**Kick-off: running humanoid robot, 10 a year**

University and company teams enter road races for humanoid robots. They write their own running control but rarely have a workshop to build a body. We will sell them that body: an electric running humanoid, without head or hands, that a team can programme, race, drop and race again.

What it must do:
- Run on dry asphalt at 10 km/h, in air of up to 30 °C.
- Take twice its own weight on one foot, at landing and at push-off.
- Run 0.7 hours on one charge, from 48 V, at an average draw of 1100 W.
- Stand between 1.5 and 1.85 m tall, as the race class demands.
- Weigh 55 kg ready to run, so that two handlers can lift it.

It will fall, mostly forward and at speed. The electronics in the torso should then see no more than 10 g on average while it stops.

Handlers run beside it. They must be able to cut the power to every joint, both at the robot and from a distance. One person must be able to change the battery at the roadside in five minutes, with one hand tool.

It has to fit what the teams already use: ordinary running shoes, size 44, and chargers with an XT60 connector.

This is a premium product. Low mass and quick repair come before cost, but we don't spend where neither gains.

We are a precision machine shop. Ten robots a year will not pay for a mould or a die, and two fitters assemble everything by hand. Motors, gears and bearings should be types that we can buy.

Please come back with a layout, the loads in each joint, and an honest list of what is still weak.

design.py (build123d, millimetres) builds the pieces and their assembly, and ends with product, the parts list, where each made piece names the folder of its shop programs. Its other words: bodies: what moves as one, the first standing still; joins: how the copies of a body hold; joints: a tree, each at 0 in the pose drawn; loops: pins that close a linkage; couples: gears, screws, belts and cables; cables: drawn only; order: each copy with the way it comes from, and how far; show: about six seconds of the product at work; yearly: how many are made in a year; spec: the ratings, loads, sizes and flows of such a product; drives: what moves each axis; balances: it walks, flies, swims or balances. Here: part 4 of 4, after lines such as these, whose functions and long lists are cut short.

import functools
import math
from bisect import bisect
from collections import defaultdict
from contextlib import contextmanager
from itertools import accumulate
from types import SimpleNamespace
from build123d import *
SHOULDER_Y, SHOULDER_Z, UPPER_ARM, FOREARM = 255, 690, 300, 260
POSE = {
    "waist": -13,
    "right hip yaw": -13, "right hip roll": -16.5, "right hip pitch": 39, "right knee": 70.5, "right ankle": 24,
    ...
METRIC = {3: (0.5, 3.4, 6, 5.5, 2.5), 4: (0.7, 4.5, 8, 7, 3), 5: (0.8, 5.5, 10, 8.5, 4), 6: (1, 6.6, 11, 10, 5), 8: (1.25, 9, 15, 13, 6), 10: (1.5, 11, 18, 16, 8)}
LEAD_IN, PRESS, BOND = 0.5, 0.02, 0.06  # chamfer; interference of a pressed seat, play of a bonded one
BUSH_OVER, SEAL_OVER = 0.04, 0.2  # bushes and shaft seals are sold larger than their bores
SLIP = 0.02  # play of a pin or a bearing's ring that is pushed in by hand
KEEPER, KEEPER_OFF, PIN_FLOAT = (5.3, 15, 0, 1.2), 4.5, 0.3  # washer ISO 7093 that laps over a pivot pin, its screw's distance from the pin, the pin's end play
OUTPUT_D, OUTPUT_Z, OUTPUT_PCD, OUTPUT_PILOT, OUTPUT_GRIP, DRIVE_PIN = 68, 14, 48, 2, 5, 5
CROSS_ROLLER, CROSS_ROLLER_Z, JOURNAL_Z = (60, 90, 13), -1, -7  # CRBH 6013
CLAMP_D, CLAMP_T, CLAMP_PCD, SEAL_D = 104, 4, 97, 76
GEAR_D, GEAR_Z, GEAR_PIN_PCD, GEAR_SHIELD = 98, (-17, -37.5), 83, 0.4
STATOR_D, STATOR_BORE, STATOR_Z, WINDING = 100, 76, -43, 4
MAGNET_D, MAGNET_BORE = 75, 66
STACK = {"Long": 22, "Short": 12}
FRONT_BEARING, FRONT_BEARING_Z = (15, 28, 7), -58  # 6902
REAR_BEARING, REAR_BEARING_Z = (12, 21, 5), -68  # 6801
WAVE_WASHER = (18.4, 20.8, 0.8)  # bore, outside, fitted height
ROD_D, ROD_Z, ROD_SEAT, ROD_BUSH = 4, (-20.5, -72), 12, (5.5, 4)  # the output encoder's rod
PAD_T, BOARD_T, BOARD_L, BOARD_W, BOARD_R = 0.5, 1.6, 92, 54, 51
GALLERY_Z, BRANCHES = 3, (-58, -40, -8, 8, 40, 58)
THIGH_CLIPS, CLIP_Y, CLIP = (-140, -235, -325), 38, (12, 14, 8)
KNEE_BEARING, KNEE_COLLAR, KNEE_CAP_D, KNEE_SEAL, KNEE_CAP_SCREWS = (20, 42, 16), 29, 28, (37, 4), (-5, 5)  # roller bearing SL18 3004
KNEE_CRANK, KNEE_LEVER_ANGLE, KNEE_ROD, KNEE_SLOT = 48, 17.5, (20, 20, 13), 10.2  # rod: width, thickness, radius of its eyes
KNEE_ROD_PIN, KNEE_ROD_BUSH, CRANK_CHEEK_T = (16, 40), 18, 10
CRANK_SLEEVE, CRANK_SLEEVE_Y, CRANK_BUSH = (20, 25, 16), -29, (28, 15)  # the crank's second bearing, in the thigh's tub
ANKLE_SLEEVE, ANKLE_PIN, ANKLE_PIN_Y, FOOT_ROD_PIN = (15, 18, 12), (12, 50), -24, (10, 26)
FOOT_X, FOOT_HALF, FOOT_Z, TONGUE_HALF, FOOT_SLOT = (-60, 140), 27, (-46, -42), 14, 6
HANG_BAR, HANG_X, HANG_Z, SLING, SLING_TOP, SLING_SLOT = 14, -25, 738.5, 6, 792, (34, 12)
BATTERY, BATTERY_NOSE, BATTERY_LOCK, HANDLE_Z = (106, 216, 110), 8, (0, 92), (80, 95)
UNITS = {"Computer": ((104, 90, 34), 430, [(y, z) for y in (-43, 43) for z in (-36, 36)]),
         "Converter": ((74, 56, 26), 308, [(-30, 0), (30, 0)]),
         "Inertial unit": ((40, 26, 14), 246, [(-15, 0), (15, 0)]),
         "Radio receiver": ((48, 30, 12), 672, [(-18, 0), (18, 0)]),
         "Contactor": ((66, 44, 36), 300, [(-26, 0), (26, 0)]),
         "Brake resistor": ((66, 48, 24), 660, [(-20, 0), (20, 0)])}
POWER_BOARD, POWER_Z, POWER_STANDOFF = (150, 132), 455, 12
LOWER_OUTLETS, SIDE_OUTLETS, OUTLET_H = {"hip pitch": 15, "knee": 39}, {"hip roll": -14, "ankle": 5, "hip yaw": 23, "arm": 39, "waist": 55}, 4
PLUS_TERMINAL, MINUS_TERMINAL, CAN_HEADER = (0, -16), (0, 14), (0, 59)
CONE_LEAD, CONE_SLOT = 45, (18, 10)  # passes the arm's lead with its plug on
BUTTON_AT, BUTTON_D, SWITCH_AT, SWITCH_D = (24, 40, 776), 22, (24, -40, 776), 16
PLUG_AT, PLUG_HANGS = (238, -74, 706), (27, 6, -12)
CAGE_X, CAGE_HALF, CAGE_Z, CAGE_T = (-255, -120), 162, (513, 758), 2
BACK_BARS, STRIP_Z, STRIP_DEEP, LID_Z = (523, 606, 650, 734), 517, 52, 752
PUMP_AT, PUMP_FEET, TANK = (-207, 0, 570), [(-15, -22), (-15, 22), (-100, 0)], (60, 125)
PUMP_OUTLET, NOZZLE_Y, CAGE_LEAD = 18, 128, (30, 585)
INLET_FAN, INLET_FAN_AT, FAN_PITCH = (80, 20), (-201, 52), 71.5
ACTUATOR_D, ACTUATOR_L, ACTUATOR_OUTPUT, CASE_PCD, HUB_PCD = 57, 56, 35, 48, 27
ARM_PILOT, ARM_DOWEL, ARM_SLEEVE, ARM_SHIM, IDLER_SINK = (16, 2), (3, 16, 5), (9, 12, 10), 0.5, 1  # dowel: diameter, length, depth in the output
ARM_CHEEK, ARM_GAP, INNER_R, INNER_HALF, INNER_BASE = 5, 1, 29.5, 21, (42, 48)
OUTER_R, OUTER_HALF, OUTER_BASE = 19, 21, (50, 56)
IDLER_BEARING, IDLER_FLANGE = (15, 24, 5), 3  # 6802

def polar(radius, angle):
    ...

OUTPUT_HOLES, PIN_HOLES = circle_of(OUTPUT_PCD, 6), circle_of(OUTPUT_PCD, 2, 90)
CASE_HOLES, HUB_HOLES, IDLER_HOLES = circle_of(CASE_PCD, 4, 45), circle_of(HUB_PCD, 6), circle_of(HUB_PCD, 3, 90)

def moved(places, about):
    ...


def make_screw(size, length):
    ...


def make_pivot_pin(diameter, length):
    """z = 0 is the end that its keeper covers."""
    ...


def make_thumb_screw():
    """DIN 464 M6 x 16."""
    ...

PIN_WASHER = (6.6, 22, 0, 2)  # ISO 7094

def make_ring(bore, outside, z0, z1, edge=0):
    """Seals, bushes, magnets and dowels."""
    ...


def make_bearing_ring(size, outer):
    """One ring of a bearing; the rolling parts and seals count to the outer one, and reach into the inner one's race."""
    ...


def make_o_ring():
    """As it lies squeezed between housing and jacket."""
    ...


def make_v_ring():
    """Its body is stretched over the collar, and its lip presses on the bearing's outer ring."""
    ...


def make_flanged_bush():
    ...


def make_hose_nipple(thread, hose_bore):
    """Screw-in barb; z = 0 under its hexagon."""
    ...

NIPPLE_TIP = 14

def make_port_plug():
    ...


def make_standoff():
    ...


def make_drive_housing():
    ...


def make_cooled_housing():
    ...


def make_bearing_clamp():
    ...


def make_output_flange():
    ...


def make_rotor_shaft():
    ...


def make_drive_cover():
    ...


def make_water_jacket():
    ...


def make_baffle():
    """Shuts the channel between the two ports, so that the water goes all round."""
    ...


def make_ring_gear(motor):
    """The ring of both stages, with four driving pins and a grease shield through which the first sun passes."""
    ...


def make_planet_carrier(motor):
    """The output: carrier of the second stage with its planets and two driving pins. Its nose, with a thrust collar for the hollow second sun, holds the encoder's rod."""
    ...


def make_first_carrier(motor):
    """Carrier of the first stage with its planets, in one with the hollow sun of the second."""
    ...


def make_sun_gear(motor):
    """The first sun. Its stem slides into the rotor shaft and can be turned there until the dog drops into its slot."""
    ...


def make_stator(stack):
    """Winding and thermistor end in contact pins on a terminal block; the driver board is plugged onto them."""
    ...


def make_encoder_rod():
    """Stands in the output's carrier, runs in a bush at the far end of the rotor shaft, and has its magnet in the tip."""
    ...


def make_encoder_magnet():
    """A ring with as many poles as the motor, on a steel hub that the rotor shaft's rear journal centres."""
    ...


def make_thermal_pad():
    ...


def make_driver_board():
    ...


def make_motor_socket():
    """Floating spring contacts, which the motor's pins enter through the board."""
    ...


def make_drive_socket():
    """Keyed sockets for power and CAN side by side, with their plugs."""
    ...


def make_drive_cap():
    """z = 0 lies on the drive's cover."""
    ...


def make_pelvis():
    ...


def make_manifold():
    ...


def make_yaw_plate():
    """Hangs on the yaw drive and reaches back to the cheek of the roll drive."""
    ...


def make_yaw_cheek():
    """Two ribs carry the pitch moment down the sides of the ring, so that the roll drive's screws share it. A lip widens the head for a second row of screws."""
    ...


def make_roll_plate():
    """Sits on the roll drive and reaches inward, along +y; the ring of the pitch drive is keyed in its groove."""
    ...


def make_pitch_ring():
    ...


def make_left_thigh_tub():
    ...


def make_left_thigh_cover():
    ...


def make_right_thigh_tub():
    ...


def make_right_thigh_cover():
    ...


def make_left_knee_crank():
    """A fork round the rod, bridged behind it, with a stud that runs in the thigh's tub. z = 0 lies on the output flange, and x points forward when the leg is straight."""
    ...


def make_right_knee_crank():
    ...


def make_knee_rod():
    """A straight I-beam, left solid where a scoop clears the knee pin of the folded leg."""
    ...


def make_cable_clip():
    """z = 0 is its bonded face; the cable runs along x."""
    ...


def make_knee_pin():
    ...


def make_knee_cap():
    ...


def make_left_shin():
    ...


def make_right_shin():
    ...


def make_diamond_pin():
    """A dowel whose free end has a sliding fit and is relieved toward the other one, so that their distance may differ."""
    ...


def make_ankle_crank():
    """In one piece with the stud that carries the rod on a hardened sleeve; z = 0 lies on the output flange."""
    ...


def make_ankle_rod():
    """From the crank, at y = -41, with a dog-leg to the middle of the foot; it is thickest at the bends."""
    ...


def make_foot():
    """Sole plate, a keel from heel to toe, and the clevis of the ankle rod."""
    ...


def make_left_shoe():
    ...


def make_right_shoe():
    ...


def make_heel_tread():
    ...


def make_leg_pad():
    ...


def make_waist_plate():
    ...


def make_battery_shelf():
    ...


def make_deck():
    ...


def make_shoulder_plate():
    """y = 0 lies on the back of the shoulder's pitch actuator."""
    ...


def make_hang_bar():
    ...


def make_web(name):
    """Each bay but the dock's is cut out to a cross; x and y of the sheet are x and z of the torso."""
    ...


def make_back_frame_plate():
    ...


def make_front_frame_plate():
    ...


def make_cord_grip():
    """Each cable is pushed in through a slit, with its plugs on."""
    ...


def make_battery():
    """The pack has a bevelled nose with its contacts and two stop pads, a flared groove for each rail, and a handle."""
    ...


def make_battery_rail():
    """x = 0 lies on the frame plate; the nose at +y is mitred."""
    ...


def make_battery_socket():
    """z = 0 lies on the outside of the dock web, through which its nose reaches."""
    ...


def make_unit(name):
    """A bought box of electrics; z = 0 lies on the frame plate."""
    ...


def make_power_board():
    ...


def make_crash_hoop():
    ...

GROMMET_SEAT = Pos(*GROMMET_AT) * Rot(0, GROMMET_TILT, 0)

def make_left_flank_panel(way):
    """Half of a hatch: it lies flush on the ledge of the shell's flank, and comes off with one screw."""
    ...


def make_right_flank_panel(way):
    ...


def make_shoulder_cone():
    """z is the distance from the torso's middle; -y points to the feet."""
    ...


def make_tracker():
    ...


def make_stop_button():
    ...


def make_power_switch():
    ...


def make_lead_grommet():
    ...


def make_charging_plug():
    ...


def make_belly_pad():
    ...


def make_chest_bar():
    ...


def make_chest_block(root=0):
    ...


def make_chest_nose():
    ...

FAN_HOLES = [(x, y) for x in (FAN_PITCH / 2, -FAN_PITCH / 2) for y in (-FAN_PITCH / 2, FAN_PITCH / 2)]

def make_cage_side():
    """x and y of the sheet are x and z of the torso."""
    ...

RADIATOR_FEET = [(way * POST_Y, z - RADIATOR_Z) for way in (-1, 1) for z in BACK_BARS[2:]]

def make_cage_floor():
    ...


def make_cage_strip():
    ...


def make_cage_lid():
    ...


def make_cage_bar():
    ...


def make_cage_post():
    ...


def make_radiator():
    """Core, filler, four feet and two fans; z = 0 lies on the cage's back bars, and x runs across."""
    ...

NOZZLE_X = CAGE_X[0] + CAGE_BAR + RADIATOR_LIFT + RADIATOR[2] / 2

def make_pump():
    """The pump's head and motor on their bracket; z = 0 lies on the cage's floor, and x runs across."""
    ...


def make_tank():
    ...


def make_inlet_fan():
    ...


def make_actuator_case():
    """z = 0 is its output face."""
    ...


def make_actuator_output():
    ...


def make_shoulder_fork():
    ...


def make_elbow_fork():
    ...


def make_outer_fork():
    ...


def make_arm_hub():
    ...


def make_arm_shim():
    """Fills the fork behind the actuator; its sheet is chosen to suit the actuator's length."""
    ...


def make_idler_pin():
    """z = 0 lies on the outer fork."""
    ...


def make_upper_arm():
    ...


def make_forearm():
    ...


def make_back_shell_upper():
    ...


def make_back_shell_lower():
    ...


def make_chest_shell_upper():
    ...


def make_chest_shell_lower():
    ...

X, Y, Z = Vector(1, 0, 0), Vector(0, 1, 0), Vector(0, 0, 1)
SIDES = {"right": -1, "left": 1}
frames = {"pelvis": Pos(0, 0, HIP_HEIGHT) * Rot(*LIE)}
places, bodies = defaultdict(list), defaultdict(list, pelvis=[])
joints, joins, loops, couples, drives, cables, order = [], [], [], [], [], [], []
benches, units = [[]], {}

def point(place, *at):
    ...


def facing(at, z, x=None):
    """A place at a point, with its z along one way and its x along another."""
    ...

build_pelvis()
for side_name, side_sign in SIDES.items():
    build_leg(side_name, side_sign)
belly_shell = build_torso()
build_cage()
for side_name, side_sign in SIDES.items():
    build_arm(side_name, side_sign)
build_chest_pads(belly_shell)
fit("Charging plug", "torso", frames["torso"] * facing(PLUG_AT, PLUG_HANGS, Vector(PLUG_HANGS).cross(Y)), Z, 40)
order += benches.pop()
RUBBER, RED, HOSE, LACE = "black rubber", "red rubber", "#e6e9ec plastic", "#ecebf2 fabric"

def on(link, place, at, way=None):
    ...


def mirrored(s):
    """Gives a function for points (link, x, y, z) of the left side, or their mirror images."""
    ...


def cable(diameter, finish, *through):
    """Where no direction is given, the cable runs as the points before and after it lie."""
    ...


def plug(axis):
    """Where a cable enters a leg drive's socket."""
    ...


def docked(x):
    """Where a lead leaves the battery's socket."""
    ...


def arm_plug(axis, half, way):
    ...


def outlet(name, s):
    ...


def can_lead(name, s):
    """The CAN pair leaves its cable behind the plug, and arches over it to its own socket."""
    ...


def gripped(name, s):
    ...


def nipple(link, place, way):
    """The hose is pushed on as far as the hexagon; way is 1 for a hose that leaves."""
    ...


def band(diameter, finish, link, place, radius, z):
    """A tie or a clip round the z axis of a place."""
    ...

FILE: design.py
def leg_cables(side, s):
    at = mirrored(s)
    yaw, roll, thigh, shin = (f"{side} {name}" for name in ("yaw bracket", "roll bracket", "thigh", "shin"))
    cable(5, RUBBER, outlet("hip yaw", s), at("torso", 80, 112, 452), at("torso", 76, 109, 372), at("torso", 56, 104, 338), at("torso", 0, 96, 322), at("torso", -30, 80, 280), gripped("hip yaw", s),
          at("pelvis", -56, 92, 210), at("pelvis", -86, 112, 224), at("pelvis", -92, 132, 252), at("pelvis", -96, 158, 240), at("pelvis", -82, 160, 212), plug(f"{side} hip yaw"))
    cable(7, RUBBER, outlet("hip roll", s), at("torso", 80, 94, 415), at("torso", 76, 94, 362), at("torso", 58, 91, 335), at("torso", 10, 68, 322), at("torso", -20, 68, 282), gripped("hip roll", s),
          at("pelvis", -44, 80, 208), at("pelvis", -76, 112, 194), at("pelvis", -104, 160, 176), at(yaw, -170, 0, 100), at(yaw, -216, 0, 36), at(yaw, -226, 0, -40), at(yaw, -206, 0, -86),
          plug(f"{side} hip roll"))
    # The pitch drive's cable slides in a loose tie under the manifold, which keeps it out of the yaw plate's sweep
    band(2.5, LACE, "pelvis", frames["pelvis"] * Pos(-79, s * 41, 0), 12.5, 153)
    cable(7, RUBBER, outlet("hip pitch", s), at("torso", 84, 48, 345), at("torso", 66, 82, 310), at("torso", 4, 79, 284), gripped("hip pitch", s), at("pelvis", -36, 94, 212), at("pelvis", -62, 110, 196),
          at("pelvis", -80, 100, 170), at("pelvis", -72, 42, 153), at("pelvis", -90, 22, 108), at("pelvis", -164, 32, 68), at(roll, -176, -146, 0), at(roll, -120, -146, -26), plug(f"{side} hip pitch"))
    cable(7, RUBBER, outlet("knee", s), at("torso", 86, 70, 345), at("torso", 60, 92, 304), at("torso", 18, 90, 272), gripped("knee", s), at("pelvis", 30, 92, 210), at("pelvis", 66, 122, 206), at("pelvis", 80, 170, 188),
          at("pelvis", 54, 230, 156), at(thigh, -10, 155, 100), at(thigh, -82, 172, 84), at(thigh, -128, 150, 42), at(thigh, -106, 124, 4), plug(f"{side} knee"))
    # The ankle's cable is clipped to the back of the thigh's cover, and passes the knee outside the shin's sweep
    cable(5, RUBBER, outlet("ankle", s), at("torso", 86, 103, 436), at("torso", 86, 100, 366), at("torso", 66, 101, 300), at("torso", 30, 68, 272), gripped("ankle", s), at("pelvis", 42, 86, 212),
          at("pelvis", 73, 120, 206), at("pelvis", 87, 172, 188), at("pelvis", 57, 237, 156), at(thigh, -10, 162, 103), at(thigh, -86, 178, 88), at(thigh, -138, 150, 36), at(thigh, -120, 116, -34),
          at(thigh, -64, 92, -78), at(thigh, -34, 52, -104), *(on(thigh, clip, (0, 0, CLIP[2] / 2), X) for clip in units[thigh]), at(thigh, -20, 52, -358), at(shin, -46, 72, -14), at(shin, -92, 84, -64), at(shin, -86, 90, -114),
          plug(f"{side} ankle"))
    for k, name in enumerate(("supply", "return")):
        inner, middle, outer = (units[name].ports[BRANCHES.index(s * y)] for y in BRANCHES[3:])
        pitch, knee, behind = (units[f"{side} {kind}"].ports[::s][1 - k] for kind in ("hip pitch", "knee", "hip roll"))
        cable(6, HOSE, *nipple("pelvis", inner, 1), at("pelvis", -104 - 16 * k, 26, 40), at(roll, -112 - 14 * k, -112, -70), at(roll, -88 - 12 * k, -98, -108 - 6 * k), *nipple(roll, pitch, -1))
        cable(6, HOSE, *nipple("pelvis", middle, 1), at("pelvis", -112 - 18 * k, 50, 50), at(yaw, -128 - 12 * k, -82, -56), at(thigh, -48 - 8 * k, -24, -176 - 8 * k), at(thigh, -52 - 10 * k, 50, -184 - 10 * k),
              at(thigh, -84 - 14 * k, 78, -110), at(thigh, -90 - 8 * k, 76, -66 + 22 * k), *nipple(thigh, knee, -1))
        cable(6, HOSE, *nipple("pelvis", outer, 1), at("pelvis", -124 - 16 * k, 62 + 4 * k, 110 + 10 * k), at(yaw, -216 - 12 * k, -104 + 16 * k, 124 + 14 * k),
              at(yaw, -230 - 12 * k, -94 + 12 * k, 94 + 10 * k), *nipple(yaw, behind, -1))
        for link, port in (("pelvis", inner), ("pelvis", middle), ("pelvis", outer), (roll, pitch), (thigh, knee), (yaw, behind)):
            band(1, "steel", link, port, 3.5, 7)


def arm_cables(side, s):
    at = mirrored(s)
    shoulder, upper, lead = f"{side} shoulder", f"{side} upper arm", SHOULDER_Z + CONE_LEAD
    bow = 44 + abs(POSE[f"{side} shoulder roll"]) / 2  # the slack stands up as the arm is raised
    cable(4, RUBBER, outlet("arm", s), at("torso", 80, 112, 500), at("torso", 56, 144, 560), at("torso", 42, 153, 650), at("torso", 38, 155, 715), at("torso", 20, 158, 738), arm_plug(f"{side} shoulder pitch", s, -1))
    cable(4, RUBBER, arm_plug(f"{side} shoulder pitch", -s, 1), at("torso", 0, 174, lead, Y), at("torso", 0, 200, lead, Y), at(shoulder, -58, -16, 34), at(shoulder, -42, 0, 66), at(shoulder, -14, -2, 64),
          arm_plug(f"{side} shoulder roll", -1, -1))
    cable(4, RUBBER, arm_plug(f"{side} shoulder roll", 1, 1), at(shoulder, 12 * s, 16, bow), at(shoulder, 4 * s, 42, bow - 20), at(upper, 0, 18, -34), at(upper, 0, 0, -OUTER_BASE[1], -Z),
          at(upper, 0, 0, INNER_BASE[1] - UPPER_ARM, -Z), at(upper, -22, 5, 30 - UPPER_ARM), at(upper, -40, 12, 12 - UPPER_ARM), arm_plug(f"{side} elbow", 1, -1))
    for kind in ("shoulder roll", "elbow"):
        unit = units[f"{side} {kind}"]
        band(2.5, LACE, unit.link, unit.seat, ACTUATOR_D / 2 + 1.3, -28)


def torso_cables():
    at, board, (y, z) = mirrored(1), units["Power board"], CAGE_LEAD
    for name in LOWER_OUTLETS | SIDE_OUTLETS:
        for s in (1,) if name == "waist" else (-1, 1):
            can_lead(name, s)
    cable(6, RED, docked(16), at("torso", 44, -124, 505), at("torso", 68, -128, 528), at("torso", 104, -70, 545), at("torso", 112, -10, 500), at("torso", 110, 0, 400), at("torso", 95, 0, 322, -Z))
    cable(6, RED, at("torso", 76, 0, 322, Z), at("torso", 90, 0, 385), on("torso", board, (*PLUS_TERMINAL, 9), Y))
    cable(6, RUBBER, docked(8), at("torso", 38, -124, 512), at("torso", 66, -128, 540), at("torso", 96, -60, 560), at("torso", 102, 2, 520), on("torso", board, (*MINUS_TERMINAL, 9), -Y))
    cable(5, RUBBER, outlet("waist", -1), at("torso", 78, -94, 530), at("torso", 74, -60, 590), at("torso", 76, 0, 636, Z))
    cable(5, RUBBER, outlet("waist", 1), at("torso", 94, 110, 480), at("torso", 94, 94, 370), at("torso", 70, 90, 286), at("torso", 40, 80, 266), gripped("waist", 1), at("pelvis", 64, 72, 208), at("pelvis", 102, 78, 184),
          at("pelvis", 122, 54, 136), at("pelvis", 100, 8, 112), plug("waist"))
    cable(4, RUBBER, docked(-16), at("torso", -12, -124, 500), at("torso", -62, -128, 512), at("torso", -80, -84, 480), at("torso", -80, -68, 350), at("torso", -78, -37, 308, Y))
    cable(4, RUBBER, at("torso", -76, 0, 336, Z), at("torso", -76, 0, 385, Z))
    cable(3, RUBBER, at("torso", -74, 52, 400, Y), at("torso", -74, 68, 370), at("torso", -73, 52, 275), at("torso", -72, 20, 246, -Y))
    cable(3, RUBBER, at("torso", -74, 0, 475, Z), at("torso", -72, 0, 657, Z))
    cable(5, RUBBER, at("torso", -78, 52, 455, Y), at("torso", -70, 124, 490), at("torso", 0, 128, 522), at("torso", 66, 127, 535), at("torso", 84, 40, 550), on("torso", board, (*CAN_HEADER, BOARD_T + 3), -Y))
    cable(3, RUBBER, at("torso", -71, 24, 672, Y), at("torso", -72, 68, 668), at("torso", -54, 84, 668), at("torso", 2, 58, 710), on("torso", frames["torso"] * Pos(*BUTTON_AT), (0, 0, -28), Z))
    cable(3, RUBBER, at("torso", -71, -24, 672, -Y), at("torso", -72, -68, 666), at("torso", -52, -84, 655), at("torso", 14, -74, 600), at("torso", 64, -72, 570), at("torso", 98, -80, 500),
          at("torso", 98, -72, 350), at("torso", 90, -33, 300, Y))
    for k, end in enumerate([[at("torso", -160, 30, 590), at("torso", -180, 8, 592, -Y)], [at("torso", -160, 40, 596), at("torso", -195, 50, 635, Z)], [at("torso", -160, 34, 574), at("torso", -166, 36, STRIP_Z + CAGE_T + INLET_FAN[1], -Z)]]):
        cable(3, RUBBER, at("torso", -78 - 4 * k, 37, 318, Y), at("torso", -78 - 4 * k, 74, 380), at("torso", -80 - 4 * k, 68, 490), at("torso", -88, y + 8, z - 22 + 4 * k),
              at("torso", -114, y, z + (0, 3.5, -3.5)[k], -X), at("torso", -138, y, z + (0, 3.5, -3.5)[k], -X), *end)
    cable(3, RUBBER, docked(-10), at("torso", 6, -122, 545), at("torso", 0, -110, 570), at("torso", 6, -36, 606), on("torso", frames["torso"] * Pos(*SWITCH_AT), (0, 0, -22), Z))
    grommet, hangs = frames["torso"] * GROMMET_SEAT, Vector(PLUG_HANGS)
    cable(7, RED, docked(-2), at("torso", 16, -128, 545), at("torso", 12, -110, 574), at("torso", 28, -88, 608), at("torso", 63, -98, 655), at("torso", 88, -112, 716), on("torso", grommet, (0, 0, -8), Z), on("torso", grommet, (0, 0, 26), Z),
          at("torso", 170, -100, 766), at("torso", 206, -84, 732), at("torso", *PLUG_AT, hangs))
    # The cord that the robot hangs from
    radius = (HANG_BAR + SLING) / 2 + 0.3
    turns = [(angle, HANG_Z) for angle in (180, 240, 300, 360)] + [(angle, SLING_TOP) for angle in (0, 60, 120, 180)] + [(180, HANG_Z)]
    cable(SLING, LACE, *(at("torso", HANG_X, *moved([polar(radius, angle)], (0, level))[0], Vector(0, *polar(1, angle + 90))) for angle, level in turns))
    outlet_x = PUMP_AT[0] + PUMP_OUTLET
    cable(13, HOSE, at("torso", outlet_x, 10, PUMP_AT[2], Y), at("torso", outlet_x, 72, PUMP_AT[2], Y), at("torso", -186, 128, 520), at("torso", -116, 156, 460), at("torso", -56, 156, 378),
          at("pelvis", -86, 186, 288), at("pelvis", -116, 156, 208), *nipple("pelvis", units["supply"].feed, -1))
    cable(13, HOSE, *nipple("pelvis", units["return"].feed, 1), at("pelvis", -136, 156, 200), at("pelvis", -102, 200, 280), at("torso", -68, 172, 370), at("torso", -132, 166, 448),
          at("torso", -208, NOZZLE_Y, 520), at("torso", NOZZLE_X, NOZZLE_Y, 610, Z), at("torso", NOZZLE_X, NOZZLE_Y, 632, Z))
    cable(13, HOSE, at("torso", NOZZLE_X, -NOZZLE_Y, 632, -Z), at("torso", NOZZLE_X, -NOZZLE_Y, 600, -Z))
    ends = [((outlet_x, 10, PUMP_AT[2]), Y), ((NOZZLE_X, NOZZLE_Y, 635), -Z), ((NOZZLE_X, -NOZZLE_Y, 635), -Z), ((NOZZLE_X, -NOZZLE_Y, 597), Z)]
    for link, place in [("torso", frames["torso"] * facing(*end)) for end in ends] + [("pelvis", units[name].feed) for name in ("supply", "return")]:
        band(1.5, "steel", link, place, 7.3, 8)


def laces(side, s):
    at, foot = mirrored(s), f"{side} foot"
    eyelets = [(168, -22), (154, -20), (140, -16), (126, -11)]
    for way in (-1, 1):
        crossing = []
        for k, (x, z) in enumerate(eyelets):
            crossing += [at(foot, x, way * (-1) ** k * 25, z - 1), at(foot, x - 6, 0, z + 7 + way)]
        cable(3.5, LACE, *crossing[:-1], at(foot, 121, 0, 4), at(foot, 144, way * 22, 24), at(foot, 172, way * 30, 44), at(foot, 180, way * 12, 36), at(foot, 150, way * 4, 16), at(foot, 126, -way * 8, 4))


# Rails
#   48 V: battery, with a slow fuse of 100 A, through its socket, leads of 10 mm2 and the contactor, which precharges, to the power board
#     25 A in the run; the computer holds the drives' sum to 200 A, which all these bear for the fifth of a second of a push-off
#   48 V, 5 A: the battery's fused outlet to the converter; the power switch tells the battery's protection board to put both outlets on or off, so a drawn pack is dead
#   12 V, 8 A: converter to computer, radio, contactor coil, pump and fans
#   5 V, 0.2 A: computer to the inertial unit
#   12 V and 3.3 V in each leg drive: made on its driver board, for gates, controller and both encoders
# All plugs are keyed, so that none goes in the wrong way round
# Each leg drive has its own fuse, outlet and cable, with PTFE cores for 48 V and a CAN pair, which the power board leads to the computer
#   hip roll, hip pitch, knee: XT60, 2.5 mm2, fuse 40 A; 60 A at peak
#   ankle: XT60, 1.5 mm2, fuse 25 A; 40 A at peak
#   hip yaw, waist: XT30, 1.5 mm2, fuse 15 A; 30 A at peak
#   shoulder pitch, then roll, then elbow: XT30, 0.75 mm2, fuse 10 A, to the actuators' own drivers
# Each leg motor plugs three phase pins, 110 A at peak, and its thermistor into its driver board, under which its encoders sit; there are no brakes
# The stop button and the radio's relay lie in series with the contactor's coil, so either cuts all drives; the radio tells the computer of it
# Above 57 V the power board's chopper, which the rail itself feeds, puts the brake resistor across it: 2.2 kW, with the contactor open too
# Coolant, 4 l/min at 0.5 bar: tank, pump, supply manifold, six jackets side by side, return manifold, radiator, tank
for side_name, side_sign in SIDES.items():
    leg_cables(side_name, side_sign)
    arm_cables(side_name, side_sign)
    laces(side_name, side_sign)
torso_cables()


if __name__ == "__main__":
    def copies(name, piece):
        return [place * piece for place in places[name]]

    assembly = Compound(children=[
        *copies("Pelvis", make_pelvis()),  # Pelvis
        *copies("Yaw plate", make_yaw_plate()),  # Yaw plate
        *copies("Yaw cheek", make_yaw_cheek()),  # Yaw cheek
        *copies("Roll plate", make_roll_plate()),  # Roll plate
        *copies("Pitch ring", make_pitch_ring()),  # Pitch ring
        *copies("Right thigh tub", make_right_thigh_tub()),  # Right thigh tub
        *copies("Left thigh tub", make_left_thigh_tub()),  # Left thigh tub
        *copies("Right thigh cover", make_right_thigh_cover()),  # Right thigh cover
        *copies("Left thigh cover", make_left_thigh_cover()),  # Left thigh cover
        *copies("Right shin", make_right_shin()),  # Right shin
        *copies("Left shin", make_left_shin()),  # Left shin
        *copies("Foot", make_foot()),  # Foot
        *copies("Drive housing", make_drive_housing()),  # Drive housing
        *copies("Cooled housing", make_cooled_housing()),  # Cooled housing
        *copies("Bearing clamp", make_bearing_clamp()),  # Bearing clamp
        *copies("Output flange", make_output_flange()),  # Output flange
        *copies("Right knee crank", make_right_knee_crank()),  # Right knee crank
        *copies("Left knee crank", make_left_knee_crank()),  # Left knee crank
        *copies("Knee rod", make_knee_rod()),  # Knee rod
        *copies("Ankle crank", make_ankle_crank()),  # Ankle crank
        *copies("Ankle rod", make_ankle_rod()),  # Ankle rod
        *copies("Drive cover", make_drive_cover()),  # Drive cover
        *copies("Water jacket", make_water_jacket()),  # Water jacket
        *copies("Manifold", make_manifold()),  # Manifold
        *copies("Waist plate", make_waist_plate()),  # Waist plate
        *copies("Battery shelf", make_battery_shelf()),  # Battery shelf
        *copies("Deck", make_deck()),  # Deck
        *copies("Shoulder plate", make_shoulder_plate()),  # Shoulder plate
        *copies("Hang bar", make_hang_bar()),  # Hang bar
        *copies("Back frame plate", make_back_frame_plate()),  # Back frame plate
        *copies("Front frame plate", make_front_frame_plate()),  # Front frame plate
        *copies("Waist web", make_web("Waist web")),  # Waist web
        *copies("Dock web", make_web("Dock web")),  # Dock web
        *copies("Hatch web", make_web("Hatch web")),  # Hatch web
        *copies("Hoop web", make_web("Hoop web")),  # Hoop web
        *copies("Cage post", make_cage_post()),  # Cage post
        *copies("Cage bar", make_cage_bar()),  # Cage bar
        *copies("Shoulder fork", make_shoulder_fork()),  # Shoulder fork
        *copies("Elbow fork", make_elbow_fork()),  # Elbow fork
        *copies("Outer fork", make_outer_fork()),  # Outer fork
        *copies("Arm hub", make_arm_hub()),  # Arm hub
        *copies("Arm shim", make_arm_shim()),  # Arm shim
        *copies("Idler pin", make_idler_pin()),  # Idler pin
        *copies("Upper arm", make_upper_arm()),  # Upper arm
        *copies("Knee cap", make_knee_cap()),  # Knee cap
        *copies("Crash hoop", make_crash_hoop()),  # Crash hoop
        *copies("Cage side", make_cage_side()),  # Cage side
        *copies("Cage floor", make_cage_floor()),  # Cage floor
        *copies("Cage strip", make_cage_strip()),  # Cage strip
        *copies("Cage lid", make_cage_lid()),  # Cage lid
        *copies("Rotor shaft", make_rotor_shaft()),  # Rotor shaft
        *copies("Knee pin", make_knee_pin()),  # Knee pin
        *copies("Forearm", make_forearm()),  # Forearm
        *copies("Cord grip", make_cord_grip()),  # Cord grip
        *copies("Battery rail", make_battery_rail()),  # Battery rail
        *copies("Baffle", make_baffle()),  # Baffle
        *copies("Thermal pad", make_thermal_pad()),  # Thermal pad
        *copies("Drive cap", make_drive_cap()),  # Drive cap
        *copies("Shoulder cone", make_shoulder_cone()),  # Shoulder cone
        *copies("Chest shell upper", make_chest_shell_upper()),  # Chest shell upper
        *copies("Chest shell lower", make_chest_shell_lower()),  # Chest shell lower
        *copies("Back shell upper", make_back_shell_upper()),  # Back shell upper
        *copies("Back shell lower", make_back_shell_lower()),  # Back shell lower
        *copies("Left chest flank panel", make_left_flank_panel(1)),  # Left chest flank panel
        *copies("Left back flank panel", make_left_flank_panel(-1)),  # Left back flank panel
        *copies("Right chest flank panel", make_right_flank_panel(1)),  # Right chest flank panel
        *copies("Right back flank panel", make_right_flank_panel(-1)),  # Right back flank panel
        *copies("Driver board", make_driver_board()),  # Driver board
        *copies("Power board", make_power_board()),  # Power board
        *copies("Leg pad", make_leg_pad()),  # Leg pad
        *copies("Belly pad", make_belly_pad()),  # Belly pad
        *copies("Chest bar", make_chest_bar()),  # Chest bar
        *copies("Chest block", make_chest_block()),  # Chest block
        *copies("Chest nose", make_chest_nose()),  # Chest nose
        *copies("Ring gear 25 to 1", make_ring_gear("Long")),  # Ring gear 25 to 1
        *copies("Planet carrier 25 to 1", make_planet_carrier("Long")),  # Planet carrier 25 to 1
        *copies("First carrier 25 to 1", make_first_carrier("Long")),  # First carrier 25 to 1
        *copies("Sun gear 25 to 1", make_sun_gear("Long")),  # Sun gear 25 to 1
        *copies("Ring gear 20 to 1", make_ring_gear("Short")),  # Ring gear 20 to 1
        *copies("Planet carrier 20 to 1", make_planet_carrier("Short")),  # Planet carrier 20 to 1
        *copies("First carrier 20 to 1", make_first_carrier("Short")),  # First carrier 20 to 1
        *copies("Sun gear 20 to 1", make_sun_gear("Short")),  # Sun gear 20 to 1
        *copies("Long stator", make_stator(STACK["Long"])),  # Long stator
        *copies("Long magnet ring", make_ring(MAGNET_BORE, MAGNET_D, STATOR_Z - STACK["Long"], STATOR_Z)),  # Long magnet ring
        *copies("Short stator", make_stator(STACK["Short"])),  # Short stator
        *copies("Short magnet ring", make_ring(MAGNET_BORE, MAGNET_D, STATOR_Z - STACK["Short"], STATOR_Z)),  # Short magnet ring
        *copies("Output bearing outer ring", make_bearing_ring(CROSS_ROLLER, outer=True)),  # Output bearing outer ring
        *copies("Output bearing inner ring", make_bearing_ring(CROSS_ROLLER, outer=False)),  # Output bearing inner ring
        *copies("Front rotor bearing outer ring", make_bearing_ring(FRONT_BEARING, outer=True)),  # Front rotor bearing outer ring
        *copies("Front rotor bearing inner ring", make_bearing_ring(FRONT_BEARING, outer=False)),  # Front rotor bearing inner ring
        *copies("Rear rotor bearing outer ring", make_bearing_ring(REAR_BEARING, outer=True)),  # Rear rotor bearing outer ring
        *copies("Rear rotor bearing inner ring", make_bearing_ring(REAR_BEARING, outer=False)),  # Rear rotor bearing inner ring
        *copies("Knee bearing outer ring", make_bearing_ring(KNEE_BEARING, outer=True)),  # Knee bearing outer ring
        *copies("Knee bearing inner ring", make_bearing_ring(KNEE_BEARING, outer=False)),  # Knee bearing inner ring
        *copies("Idler bearing outer ring", make_bearing_ring(IDLER_BEARING, outer=True)),  # Idler bearing outer ring
        *copies("Idler bearing inner ring", make_bearing_ring(IDLER_BEARING, outer=False)),  # Idler bearing inner ring
        *copies("Output seal", make_ring(OUTPUT_D, SEAL_D + SEAL_OVER, 0, CLAMP_T)),  # Output seal
        *copies("Knee seal", make_ring(KNEE_CAP_D, KNEE_SEAL[0] + SEAL_OVER, 0, KNEE_SEAL[1])),  # Knee seal
        *copies("Knee V-ring", make_v_ring()),  # Knee V-ring
        *copies("Jacket O-ring", make_o_ring()),  # Jacket O-ring
        *copies("Encoder magnet", make_encoder_magnet()),  # Encoder magnet
        *copies("Encoder rod", make_encoder_rod()),  # Encoder rod
        *copies("Encoder rod bush", make_ring(ROD_D + 0.04, ROD_BUSH[0] + BUSH_OVER, 0, ROD_BUSH[1])),  # Encoder rod bush
        *copies("Wave washer", make_ring(*WAVE_WASHER[:2], 0, WAVE_WASHER[2])),  # Wave washer
        *copies("Drive socket", make_drive_socket()),  # Drive socket
        *copies("Motor socket", make_motor_socket()),  # Motor socket
        *copies("Hose nipple M5", make_hose_nipple(5, 4)),  # Hose nipple M5
        *copies("Hose nipple M10", make_hose_nipple(10, 9)),  # Hose nipple M10
        *copies("Port plug", make_port_plug()),  # Port plug

        *copies("Knee rod bush", make_ring(KNEE_ROD_PIN[0] + SLIP, KNEE_ROD_BUSH + BUSH_OVER, -KNEE_ROD[1] / 2, KNEE_ROD[1] / 2)),  # Knee rod bush
        *copies("Knee crank bush", make_ring(CRANK_SLEEVE[1] + 0.08, CRANK_BUSH[0] + BUSH_OVER, 0, CRANK_BUSH[1], 0.3)),  # Knee crank bush
        *copies("Knee crank sleeve", make_ring(*CRANK_SLEEVE[:2], 0, CRANK_SLEEVE[2], LEAD_IN)),  # Knee crank sleeve
        *copies("Ankle rod bush", make_ring(10, 12 + BUSH_OVER, 0.1 - FOOT_SLOT, FOOT_SLOT - 0.1)),  # Ankle rod bush
        *copies("Ankle crank bush", make_ring(ANKLE_SLEEVE[1] + 0.04, ANKLE_SLEEVE[1] + 2 + BUSH_OVER, 0.1 - FOOT_SLOT, FOOT_SLOT - 0.1)),  # Ankle crank bush
        *copies("Ankle crank sleeve", make_ring(*ANKLE_SLEEVE[:2], 0, ANKLE_SLEEVE[2], 0.3)),  # Ankle crank sleeve
        *copies("Ankle bush", make_flanged_bush()),  # Ankle bush
        *copies("Diamond pin", make_diamond_pin()),  # Diamond pin
        *copies("Thigh dowel", make_ring(0, 5, 0, 16, 0.5)),  # Thigh dowel
        *copies("Arm dowel", make_ring(0, ARM_DOWEL[0], 0, ARM_DOWEL[1], 0.3)),  # Arm dowel
        *copies("Arm sleeve", make_ring(*ARM_SLEEVE[:2], 0, ARM_SLEEVE[2], 0.3)),  # Arm sleeve
        *copies("Cable clip", make_cable_clip()),  # Cable clip
        *copies("Left shoe", make_left_shoe()),  # Left shoe
        *copies("Left heel tread", make_heel_tread()),  # Left heel tread
        *copies("Right shoe", make_right_shoe()),  # Right shoe
        *copies("Right heel tread", make_heel_tread()),  # Right heel tread
        *copies("Arm actuator case", make_actuator_case()),  # Arm actuator case
        *copies("Arm actuator output", make_actuator_output()),  # Arm actuator output
        *copies("Battery", make_battery()),  # Battery
        *copies("Battery socket", make_battery_socket()),  # Battery socket
        *copies("Battery thumb screw", make_thumb_screw()),  # Battery thumb screw
        *copies("Hatch screw", make_screw(4, 12)),  # Hatch screw
        *copies("Computer", make_unit("Computer")),  # Computer
        *copies("Converter", make_unit("Converter")),  # Converter
        *copies("Inertial unit", make_unit("Inertial unit")),  # Inertial unit
        *copies("Radio receiver", make_unit("Radio receiver")),  # Radio receiver
        *copies("Contactor", make_unit("Contactor")),  # Contactor
        *copies("Brake resistor", make_unit("Brake resistor")),  # Brake resistor
        *copies("Standoff", make_standoff()),  # Standoff
        *copies("Tracker", make_tracker()),  # Tracker
        *copies("Stop button", make_stop_button()),  # Stop button
        *copies("Lead grommet", make_lead_grommet()),  # Lead grommet
        *copies("Pump", make_pump()),  # Pump
        *copies("Tank", make_tank()),  # Tank
        *copies("Radiator", make_radiator()),  # Radiator
        *copies("Inlet fan", make_inlet_fan()),  # Inlet fan
        *copies("Charging plug", make_charging_plug()),  # Charging plug
        *copies("Knee crank pin", make_pivot_pin(*KNEE_ROD_PIN)),  # Knee crank pin
        *copies("Knee lever pin", make_pivot_pin(*KNEE_ROD_PIN)),  # Knee lever pin
        *copies("Ankle pin", make_pivot_pin(*ANKLE_PIN)),  # Ankle pin
        *copies("Foot pin", make_pivot_pin(*FOOT_ROD_PIN)),  # Foot pin
        *copies("Pin washer", make_ring(*PIN_WASHER)),  # Pin washer
        *copies("Keeper washer", make_ring(*KEEPER)),  # Keeper washer
        *copies("Power switch", make_power_switch()),  # Power switch
        *copies("Screw M3x8, thread lock", make_screw(3, 8)),  # Screw M3x8, thread lock
        *copies("Screw M3x10, thread lock", make_screw(3, 10)),  # Screw M3x10, thread lock
        *copies("Screw M3x16, thread lock", make_screw(3, 16)),  # Screw M3x16, thread lock
        *copies("Screw M3x20, thread lock", make_screw(3, 20)),  # Screw M3x20, thread lock
        *copies("Screw M4x8, thread lock", make_screw(4, 8)),  # Screw M4x8, thread lock
        *copies("Screw M4x12, thread lock", make_screw(4, 12)),  # Screw M4x12, thread lock
        *copies("Screw M4x30, thread lock", make_screw(4, 30)),  # Screw M4x30, thread lock
        *copies("Screw M5x8, thread lock", make_screw(5, 8)),  # Screw M5x8, thread lock
        *copies("Screw M5x12, thread lock", make_screw(5, 12)),  # Screw M5x12, thread lock
        *copies("Screw M5x16, thread lock", make_screw(5, 16)),  # Screw M5x16, thread lock
        *copies("Screw M5x20, thread lock", make_screw(5, 20)),  # Screw M5x20, thread lock
        *copies("Screw M5x55, thread lock", make_screw(5, 55)),  # Screw M5x55, thread lock
        *copies("Screw M6x12, thread lock", make_screw(6, 12)),  # Screw M6x12, thread lock
        *copies("Screw M6x16, thread lock", make_screw(6, 16)),  # Screw M6x16, thread lock
        *copies("Screw M6x20, thread lock", make_screw(6, 20)),  # Screw M6x20, thread lock
        *copies("Screw M6x35, thread lock", make_screw(6, 35)),  # Screw M6x35, thread lock
    ])


AL7075, AL6061, AL5052 = "aluminium 7075-T6", "aluminium 6061-T6", "aluminium 5052-H32"
BRIGHT, BLACK, WHITE, FOAM = "aluminium", "#26262a paint", "#eceef0 plastic", "#303030 foam"


def made(name, material, finish):
    return {name: {"folder": name.lower().replace(" ", "_"), "material": material, "finish": finish}}


def bought(what, finish, grams=None, **more):
    return {"bought": what, "finish": finish, **({"grams": grams} if grams else {}), **more}


def female(size, spots, z0, z1):
    return [{"male": False, "d": size, "pitch": METRIC[size][0], "from": [x, y, z0], "to": [x, y, z1]} for x, y in spots]


def male(size, pitch, z0, z1):
    return [{"male": True, "d": size, "pitch": pitch, "from": [0, 0, z0], "to": [0, 0, z1]}]


def stride(front, back, seconds):
    s = SIDES[front]
    angles = {"waist": STRIDE_TWIST * s}
    for side, phase in ((front, 0), (back, 1)):
        for kind, ends in STRIDE.items():
            angles[f"{side} {kind}"] = ends[phase] * (SIDES[side] if kind.endswith(("yaw", "roll")) else 1)
    return {"move": {name: angle - POSE[name] for name, angle in angles.items()}, "seconds": seconds}


STRIDE = {"hip yaw": (-6, 4), "hip roll": (2, 6), "hip pitch": (18, 43), "knee": (20, 115), "ankle": (-25, 24), "shoulder pitch": (85, 25), "shoulder roll": (24, 16), "elbow": (-45, -85)}
STRIDE_TWIST = -6
show = [stride("right", "left", 1.2), *[stride(*legs, 0.7) for legs in [("left", "right"), ("right", "left")] * 3], {"move": dict.fromkeys(POSE, 0), "seconds": 1}]

flows = [{"of": "water", "bar": 0.5, "bore": 2, **{end: point(port, 0, 0, NIPPLE_TIP - 2) for end, port in zip(("in", "out"), units[f"{side} {kind}"].ports)}}
         for side in SIDES for kind in ("hip roll", "hip pitch", "knee")]

product = {
    "name": "Running humanoid robot",
    "yearly": 10,
    "pieces": {
        **made("Pelvis", AL7075, BRIGHT),
        **made("Yaw plate", AL7075, BRIGHT),
        **made("Yaw cheek", AL7075, BRIGHT),
        **made("Roll plate", AL7075, BRIGHT),
        **made("Pitch ring", AL7075, BRIGHT),
        **made("Right thigh tub", AL7075, BRIGHT),
        **made("Left thigh tub", AL7075, BRIGHT),
        **made("Right thigh cover", AL7075, BRIGHT),
        **made("Left thigh cover", AL7075, BRIGHT),
        **made("Right shin", AL7075, BRIGHT),
        **made("Left shin", AL7075, BRIGHT),
        **made("Foot", AL7075, BRIGHT),
        **made("Drive housing", AL7075, BRIGHT),
        **made("Cooled housing", AL7075, BRIGHT),
        **made("Bearing clamp", AL7075, BRIGHT),
        **made("Output flange", AL7075, BRIGHT),
        **made("Right knee crank", AL7075, BLACK),
        **made("Left knee crank", AL7075, BLACK),
        **made("Knee rod", AL7075, BLACK),
        **made("Ankle crank", AL7075, BLACK),
        **made("Ankle rod", AL7075, BLACK),
        **made("Drive cover", AL6061, BRIGHT),
        **made("Water jacket", AL6061, BRIGHT),
        **made("Manifold", AL6061, BRIGHT),
        **made("Waist plate", AL6061, BRIGHT),
        **made("Battery shelf", AL6061, BRIGHT),
        **made("Deck", AL6061, BRIGHT),
        **made("Shoulder plate", AL6061, BRIGHT),
        **made("Hang bar", AL6061, BRIGHT),
        **made("Back frame plate", AL6061, BRIGHT),
        **made("Front frame plate", AL6061, BRIGHT),
        **made("Waist web", AL6061, BRIGHT),
        **made("Dock web", AL6061, BRIGHT),
        **made("Hatch web", AL6061, BRIGHT),
        **made("Hoop web", AL6061, BRIGHT),
        **made("Cage post", AL6061, BRIGHT),
        **made("Cage bar", AL6061, BRIGHT),
        **made("Shoulder fork", AL6061, BRIGHT),
        **made("Elbow fork", AL6061, BRIGHT),
        **made("Outer fork", AL6061, BRIGHT),
        **made("Arm hub", AL6061, BRIGHT),
        **made("Arm shim", "stainless steel 304", "stainless steel"),
        **made("Idler pin", AL6061, BRIGHT),
        **made("Upper arm", AL6061, BRIGHT),
        **made("Knee cap", AL6061, BRIGHT),
        **made("Crash hoop", "aluminium 6061-T4", BRIGHT),
        **made("Cage side", AL5052, BRIGHT),
        **made("Cage floor", AL5052, BRIGHT),
        **made("Cage strip", AL5052, BRIGHT),
        **made("Cage lid", AL5052, BRIGHT),
        **made("Rotor shaft", AL7075, BRIGHT),
        **made("Knee pin", "alloy steel 42CrMo4", "blackened steel"),
        **made("Forearm", "PVC", "#dfe3ea plastic"),
        **made("Cord grip", "rubber EPDM", "black rubber"),
        **made("Battery rail", "acetal (POM)", "black plastic"),
        **made("Baffle", "rubber EPDM", "black rubber"),
        **made("Thermal pad", "silicone", "#9fb3c8 rubber"),
        **made("Drive cap", "PA12", "#6b6b6b plastic"),
        **made("Shoulder cone", "PA12", "#666b70 plastic"),
        **made("Chest shell upper", "PA12", WHITE),
        **made("Chest shell lower", "PA12", WHITE),
        **made("Back shell upper", "PA12", WHITE),
        **made("Back shell lower", "PA12", WHITE),
        **made("Left chest flank panel", "PA12", "#8f9290 plastic"),
        **made("Left back flank panel", "PA12", "#8f9290 plastic"),
        **made("Right chest flank panel", "PA12", "#8f9290 plastic"),
        **made("Right back flank panel", "PA12", "#8f9290 plastic"),
        **made("Driver board", "FR4", "green plastic"),
        **made("Power board", "FR4", "green plastic"),
        **made("Leg pad", "foam", FOAM),
        **made("Belly pad", "foam", FOAM),
        **made("Chest bar", "foam", FOAM),
        **made("Chest block", "foam", FOAM),
        **made("Chest nose", "foam", FOAM),
        "Ring gear 25 to 1": bought("two-stage planetary reducer set, hardened and ground, ring 98 mm, ratio 25", "steel", 235),
        "Planet carrier 25 to 1": bought("two-stage planetary reducer set, hardened and ground, ring 98 mm, ratio 25", "steel", 340, threads=female(6, OUTPUT_HOLES + [(0, 0)], JOURNAL_Z, GEAR_Z[0])),
        "First carrier 25 to 1": bought("two-stage planetary reducer set, hardened and ground, ring 98 mm, ratio 25", "steel", 95),
        "Sun gear 25 to 1": bought("two-stage planetary reducer set, hardened and ground, ring 98 mm, ratio 25", "steel", 20),
        "Ring gear 20 to 1": bought("two-stage planetary reducer set, hardened and ground, ring 98 mm, ratio 20", "steel", 230),
        "Planet carrier 20 to 1": bought("two-stage planetary reducer set, hardened and ground, ring 98 mm, ratio 20", "steel", 270, threads=female(6, OUTPUT_HOLES + [(0, 0)], JOURNAL_Z, GEAR_Z[0])),
        "First carrier 20 to 1": bought("two-stage planetary reducer set, hardened and ground, ring 98 mm, ratio 20", "steel", 80),
        "Sun gear 20 to 1": bought("two-stage planetary reducer set, hardened and ground, ring 98 mm, ratio 20", "steel", 30),
        "Long stator": bought("frameless brushless motor 100 x 22, 48 V, 4.4 N m rated, 13 N m peak, 14 poles, with thermistor and contact pins", "copper", 500),
        "Long magnet ring": bought("frameless brushless motor 100 x 22, 48 V, 4.4 N m rated, 13 N m peak, 14 poles, with thermistor and contact pins", "steel", 140),
        "Short stator": bought("frameless brushless motor 100 x 12, 48 V, 2.4 N m rated, 7 N m peak, 14 poles, with thermistor and contact pins", "copper", 300),
        "Short magnet ring": bought("frameless brushless motor 100 x 12, 48 V, 2.4 N m rated, 7 N m peak, 14 poles, with thermistor and contact pins", "steel", 80),
        "Output bearing outer ring": bought("crossed roller bearing CRBH 6013 UU, 60 x 90 x 13", "steel", 190),
        "Output bearing inner ring": bought("crossed roller bearing CRBH 6013 UU, 60 x 90 x 13", "steel", 100),
        "Front rotor bearing outer ring": bought("BEARING 6902", "steel"),
        "Front rotor bearing inner ring": bought("BEARING 6902", "steel"),
        "Rear rotor bearing outer ring": bought("BEARING 6801", "steel"),
        "Rear rotor bearing inner ring": bought("BEARING 6801", "steel"),
        "Knee bearing outer ring": bought("full-complement cylindrical roller bearing SL18 3004, 20 x 42 x 16, C0 26 kN", "steel", 75),
        "Knee bearing inner ring": bought("full-complement cylindrical roller bearing SL18 3004, 20 x 42 x 16, C0 26 kN", "steel", 35),
        "Idler bearing outer ring": bought("BEARING 6802", "steel"),
        "Idler bearing inner ring": bought("BEARING 6802", "steel"),
        "Output seal": bought("radial shaft seal 68 x 76 x 4", "black rubber", 5, material="rubber NBR"),
        "Knee seal": bought("radial shaft seal 28 x 37 x 4", "black rubber", 2, material="rubber NBR"),
        "Knee V-ring": bought("V-ring seal VA 30", "black rubber", 2, material="rubber NBR"),
        "Jacket O-ring": bought("ORING 110x2", "black rubber", material="rubber EPDM"),
        "Encoder magnet": bought("14-pole ring magnet 26 x 18 on a steel hub, for the rotor encoder", "steel", 6),
        "Encoder rod": bought("output encoder magnet 4 x 2 on a 4 mm brass stem", "brass", 5),
        "Encoder rod bush": bought("polymer plain bush 4 x 5.5 x 4", "black plastic", 0.1, material="acetal (POM)"),
        "Wave washer": bought("wave washer for a 21 mm bearing, 1.6 high when free, 20 N at 0.8", "steel", 0.2),
        "Drive socket": bought("keyed connector XT60, 60 A at peak, with a CAN socket beside it", "black plastic", 9),
        "Motor socket": bought("bottom-entry socket strip, three 3 mm contacts for 60 A and 120 A at peak, two signal contacts", "black plastic", 4),
        "Hose nipple M5": bought("hose nipple M5 with sealing ring, for hose 6 x 4", "brass", 3, threads=male(5, 0.8, 0, -5)),
        "Hose nipple M10": bought("hose nipple M10 with sealing ring, for hose 13 x 9", "brass", 6, threads=male(10, 1.5, 0, -10)),
        "Port plug": bought("screw plug M10 with seal", "brass", 6, threads=male(10, 1.5, 0, -10)),
        "Knee rod bush": bought("wrapped bronze bush 16 x 18 x 20", "bronze", 9),
        "Knee crank bush": bought("wrapped bronze bush 25 x 28 x 15", "bronze", 16),
        "Knee crank sleeve": bought("hardened and ground inner ring IR 20 x 25 x 16", "steel"),
        "Ankle rod bush": bought("wrapped bronze bush 10 x 12 x 12", "bronze", 3),
        "Ankle crank bush": bought("wrapped bronze bush 18 x 20 x 12", "bronze", 6),
        "Ankle crank sleeve": bought("hardened and ground inner ring IR 15 x 18 x 12", "steel"),
        "Ankle bush": bought("flanged bronze bush 12 x 14 x 13", "bronze", 6),
        "Diamond pin": bought("diamond locating pin 5 x 16, hardened", "steel"),
        "Thigh dowel": bought("ISO2338 5x16", "steel"),
        "Arm dowel": bought("ISO2338 3x16", "steel"),  # tolerance class h8
        "Arm sleeve": bought("ground dowel sleeve 9 x 12 x 10", "steel"),
        "Cable clip": bought("bonded cable clip for 5 mm", "black plastic", 1),
        "Left shoe": bought("running shoe, left, size 44", "#e4e5ec fabric", 220, material="foam"),
        "Left heel tread": bought("running shoe, left, size 44", "#57535f rubber", 25, material="rubber"),
        "Right shoe": bought("running shoe, right, size 44", "#e4e5ec fabric", 220, material="foam"),
        "Right heel tread": bought("running shoe, right, size 44", "#57535f rubber", 25, material="rubber"),
        "Arm actuator case": bought("servo actuator 57 x 56, 48 V, planetary 40:1, 9 N m rated, 27 N m peak, with driver and two encoders", "black paint", 330, threads=female(3, CASE_HOLES, 0, -8) + female(3, CASE_HOLES, -ACTUATOR_L, 8 - ACTUATOR_L)),
        "Arm actuator output": bought("servo actuator 57 x 56, 48 V, planetary 40:1, 9 N m rated, 27 N m peak, with driver and two encoders", "steel", 45, threads=female(3, HUB_HOLES, 0, -9)),
        "Battery": bought("lithium battery pack in a keyed slide-in hard case, 48 V 17.5 Ah, 840 Wh, 200 A at peak, with protection board, thermistor, switch input, 100 A fuse and a fused 5 A outlet", "#24364f plastic", 4500, threads=female(6, [BATTERY_LOCK], 0, 9)),
        "Battery socket": bought("keyed blind-mate battery connector, 120 A, 250 A at peak, with charge, 5 A and signal contacts", "black plastic", 45),
        "Battery thumb screw": bought("knurled thumb screw DIN 464 M6 x 16, with locking patch", "steel", threads=male(6, 1, 0, -16)),
        "Hatch screw": bought("ISO4762 M4x12", "blackened steel"),
        "Computer": bought("control computer with CAN ports and fan, 12 V 25 W", "black plastic", 330, threads=female(4, UNITS["Computer"][2], 0, 10)),
        "Converter": bought("DC converter 48 V to 12 V, 100 W", "black plastic", 150, threads=female(4, UNITS["Converter"][2], 0, 10)),
        "Inertial unit": bought("inertial measuring unit, 5 V", "black plastic", 25, threads=female(4, UNITS["Inertial unit"][2], 0, 10)),
        "Radio receiver": bought("radio receiver with stop relay, 12 V", "black plastic", 20, threads=female(4, UNITS["Radio receiver"][2], 0, 10)),
        "Contactor": bought("DC contactor 135 A, 250 A at peak, with precharge, coil 12 V 2 W", "black plastic", 190, threads=female(4, UNITS["Contactor"][2], 0, 10)),
        "Brake resistor": bought("brake resistor in an aluminium case, 1.5 ohm, for pulses of 2.5 kJ", "aluminium", 115, threads=female(4, UNITS["Brake resistor"][2], 0, 10)),
        "Standoff": bought("hexagon spacer M3 x 12", "brass", 2, threads=female(3, [(0, 0)], 0, POWER_STANDOFF)),
        "Tracker": bought("race timing tag", "#dfe2ea plastic", 20),
        "Stop button": bought("emergency stop button 22 mm with clamp nut, normally closed", "red plastic", 35),
        "Lead grommet": bought("cable grommet with bend relief, 14 mm", "white rubber", 5, material="rubber"),
        "Pump": bought("coolant pump 12 V 20 W with tank", "black plastic", 330, threads=female(4, PUMP_FEET, 0, 10)),
        "Tank": bought("coolant pump 12 V 20 W with tank", "#c9ced2 plastic", 330),
        "Radiator": bought("radiator 240 with filler cap and two fans 12 V 6 W", "black paint", 750, threads=female(5, RADIATOR_FEET, 0, 10)),
        "Inlet fan": bought("fan 80 x 20, 12 V 3 W", "black plastic", 60, threads=female(4, FAN_HOLES, 0, INLET_FAN[1])),
        "Charging plug": bought("charging plug XT60", "#e8b923 plastic", 5),
        "Knee crank pin": bought("hardened and ground pin 16 f7 x 40", "steel"),
        "Knee lever pin": bought("hardened and ground pin 16 f7 x 40", "steel"),
        "Ankle pin": bought("hardened and ground pin 12 f7 x 50", "steel"),
        "Foot pin": bought("hardened and ground pin 10 f7 x 26", "steel"),
        "Pin washer": bought("extra large washer ISO 7094, 6", "steel"),
        "Keeper washer": bought("large washer ISO 7093, 5", "steel"),
        "Power switch": bought("latching push switch 16 mm with clamp nut", "stainless steel", 15),
        **{name: {"bought": "ISO4762 " + name.split()[1].rstrip(",")} for name in places if name.startswith("Screw M")},
    },
    "bodies": bodies,
    "joins": joins,
    "joints": joints,
    "loops": loops,
    "couples": couples,
    "drives": drives,
    "cables": cables,
    "order": order,
    "show": show,
    "balances": True,
    "spec": {"grams": 55000, "volts": 48, "watts": 1100, "run_hours": 0.7, "flows": flows},
}
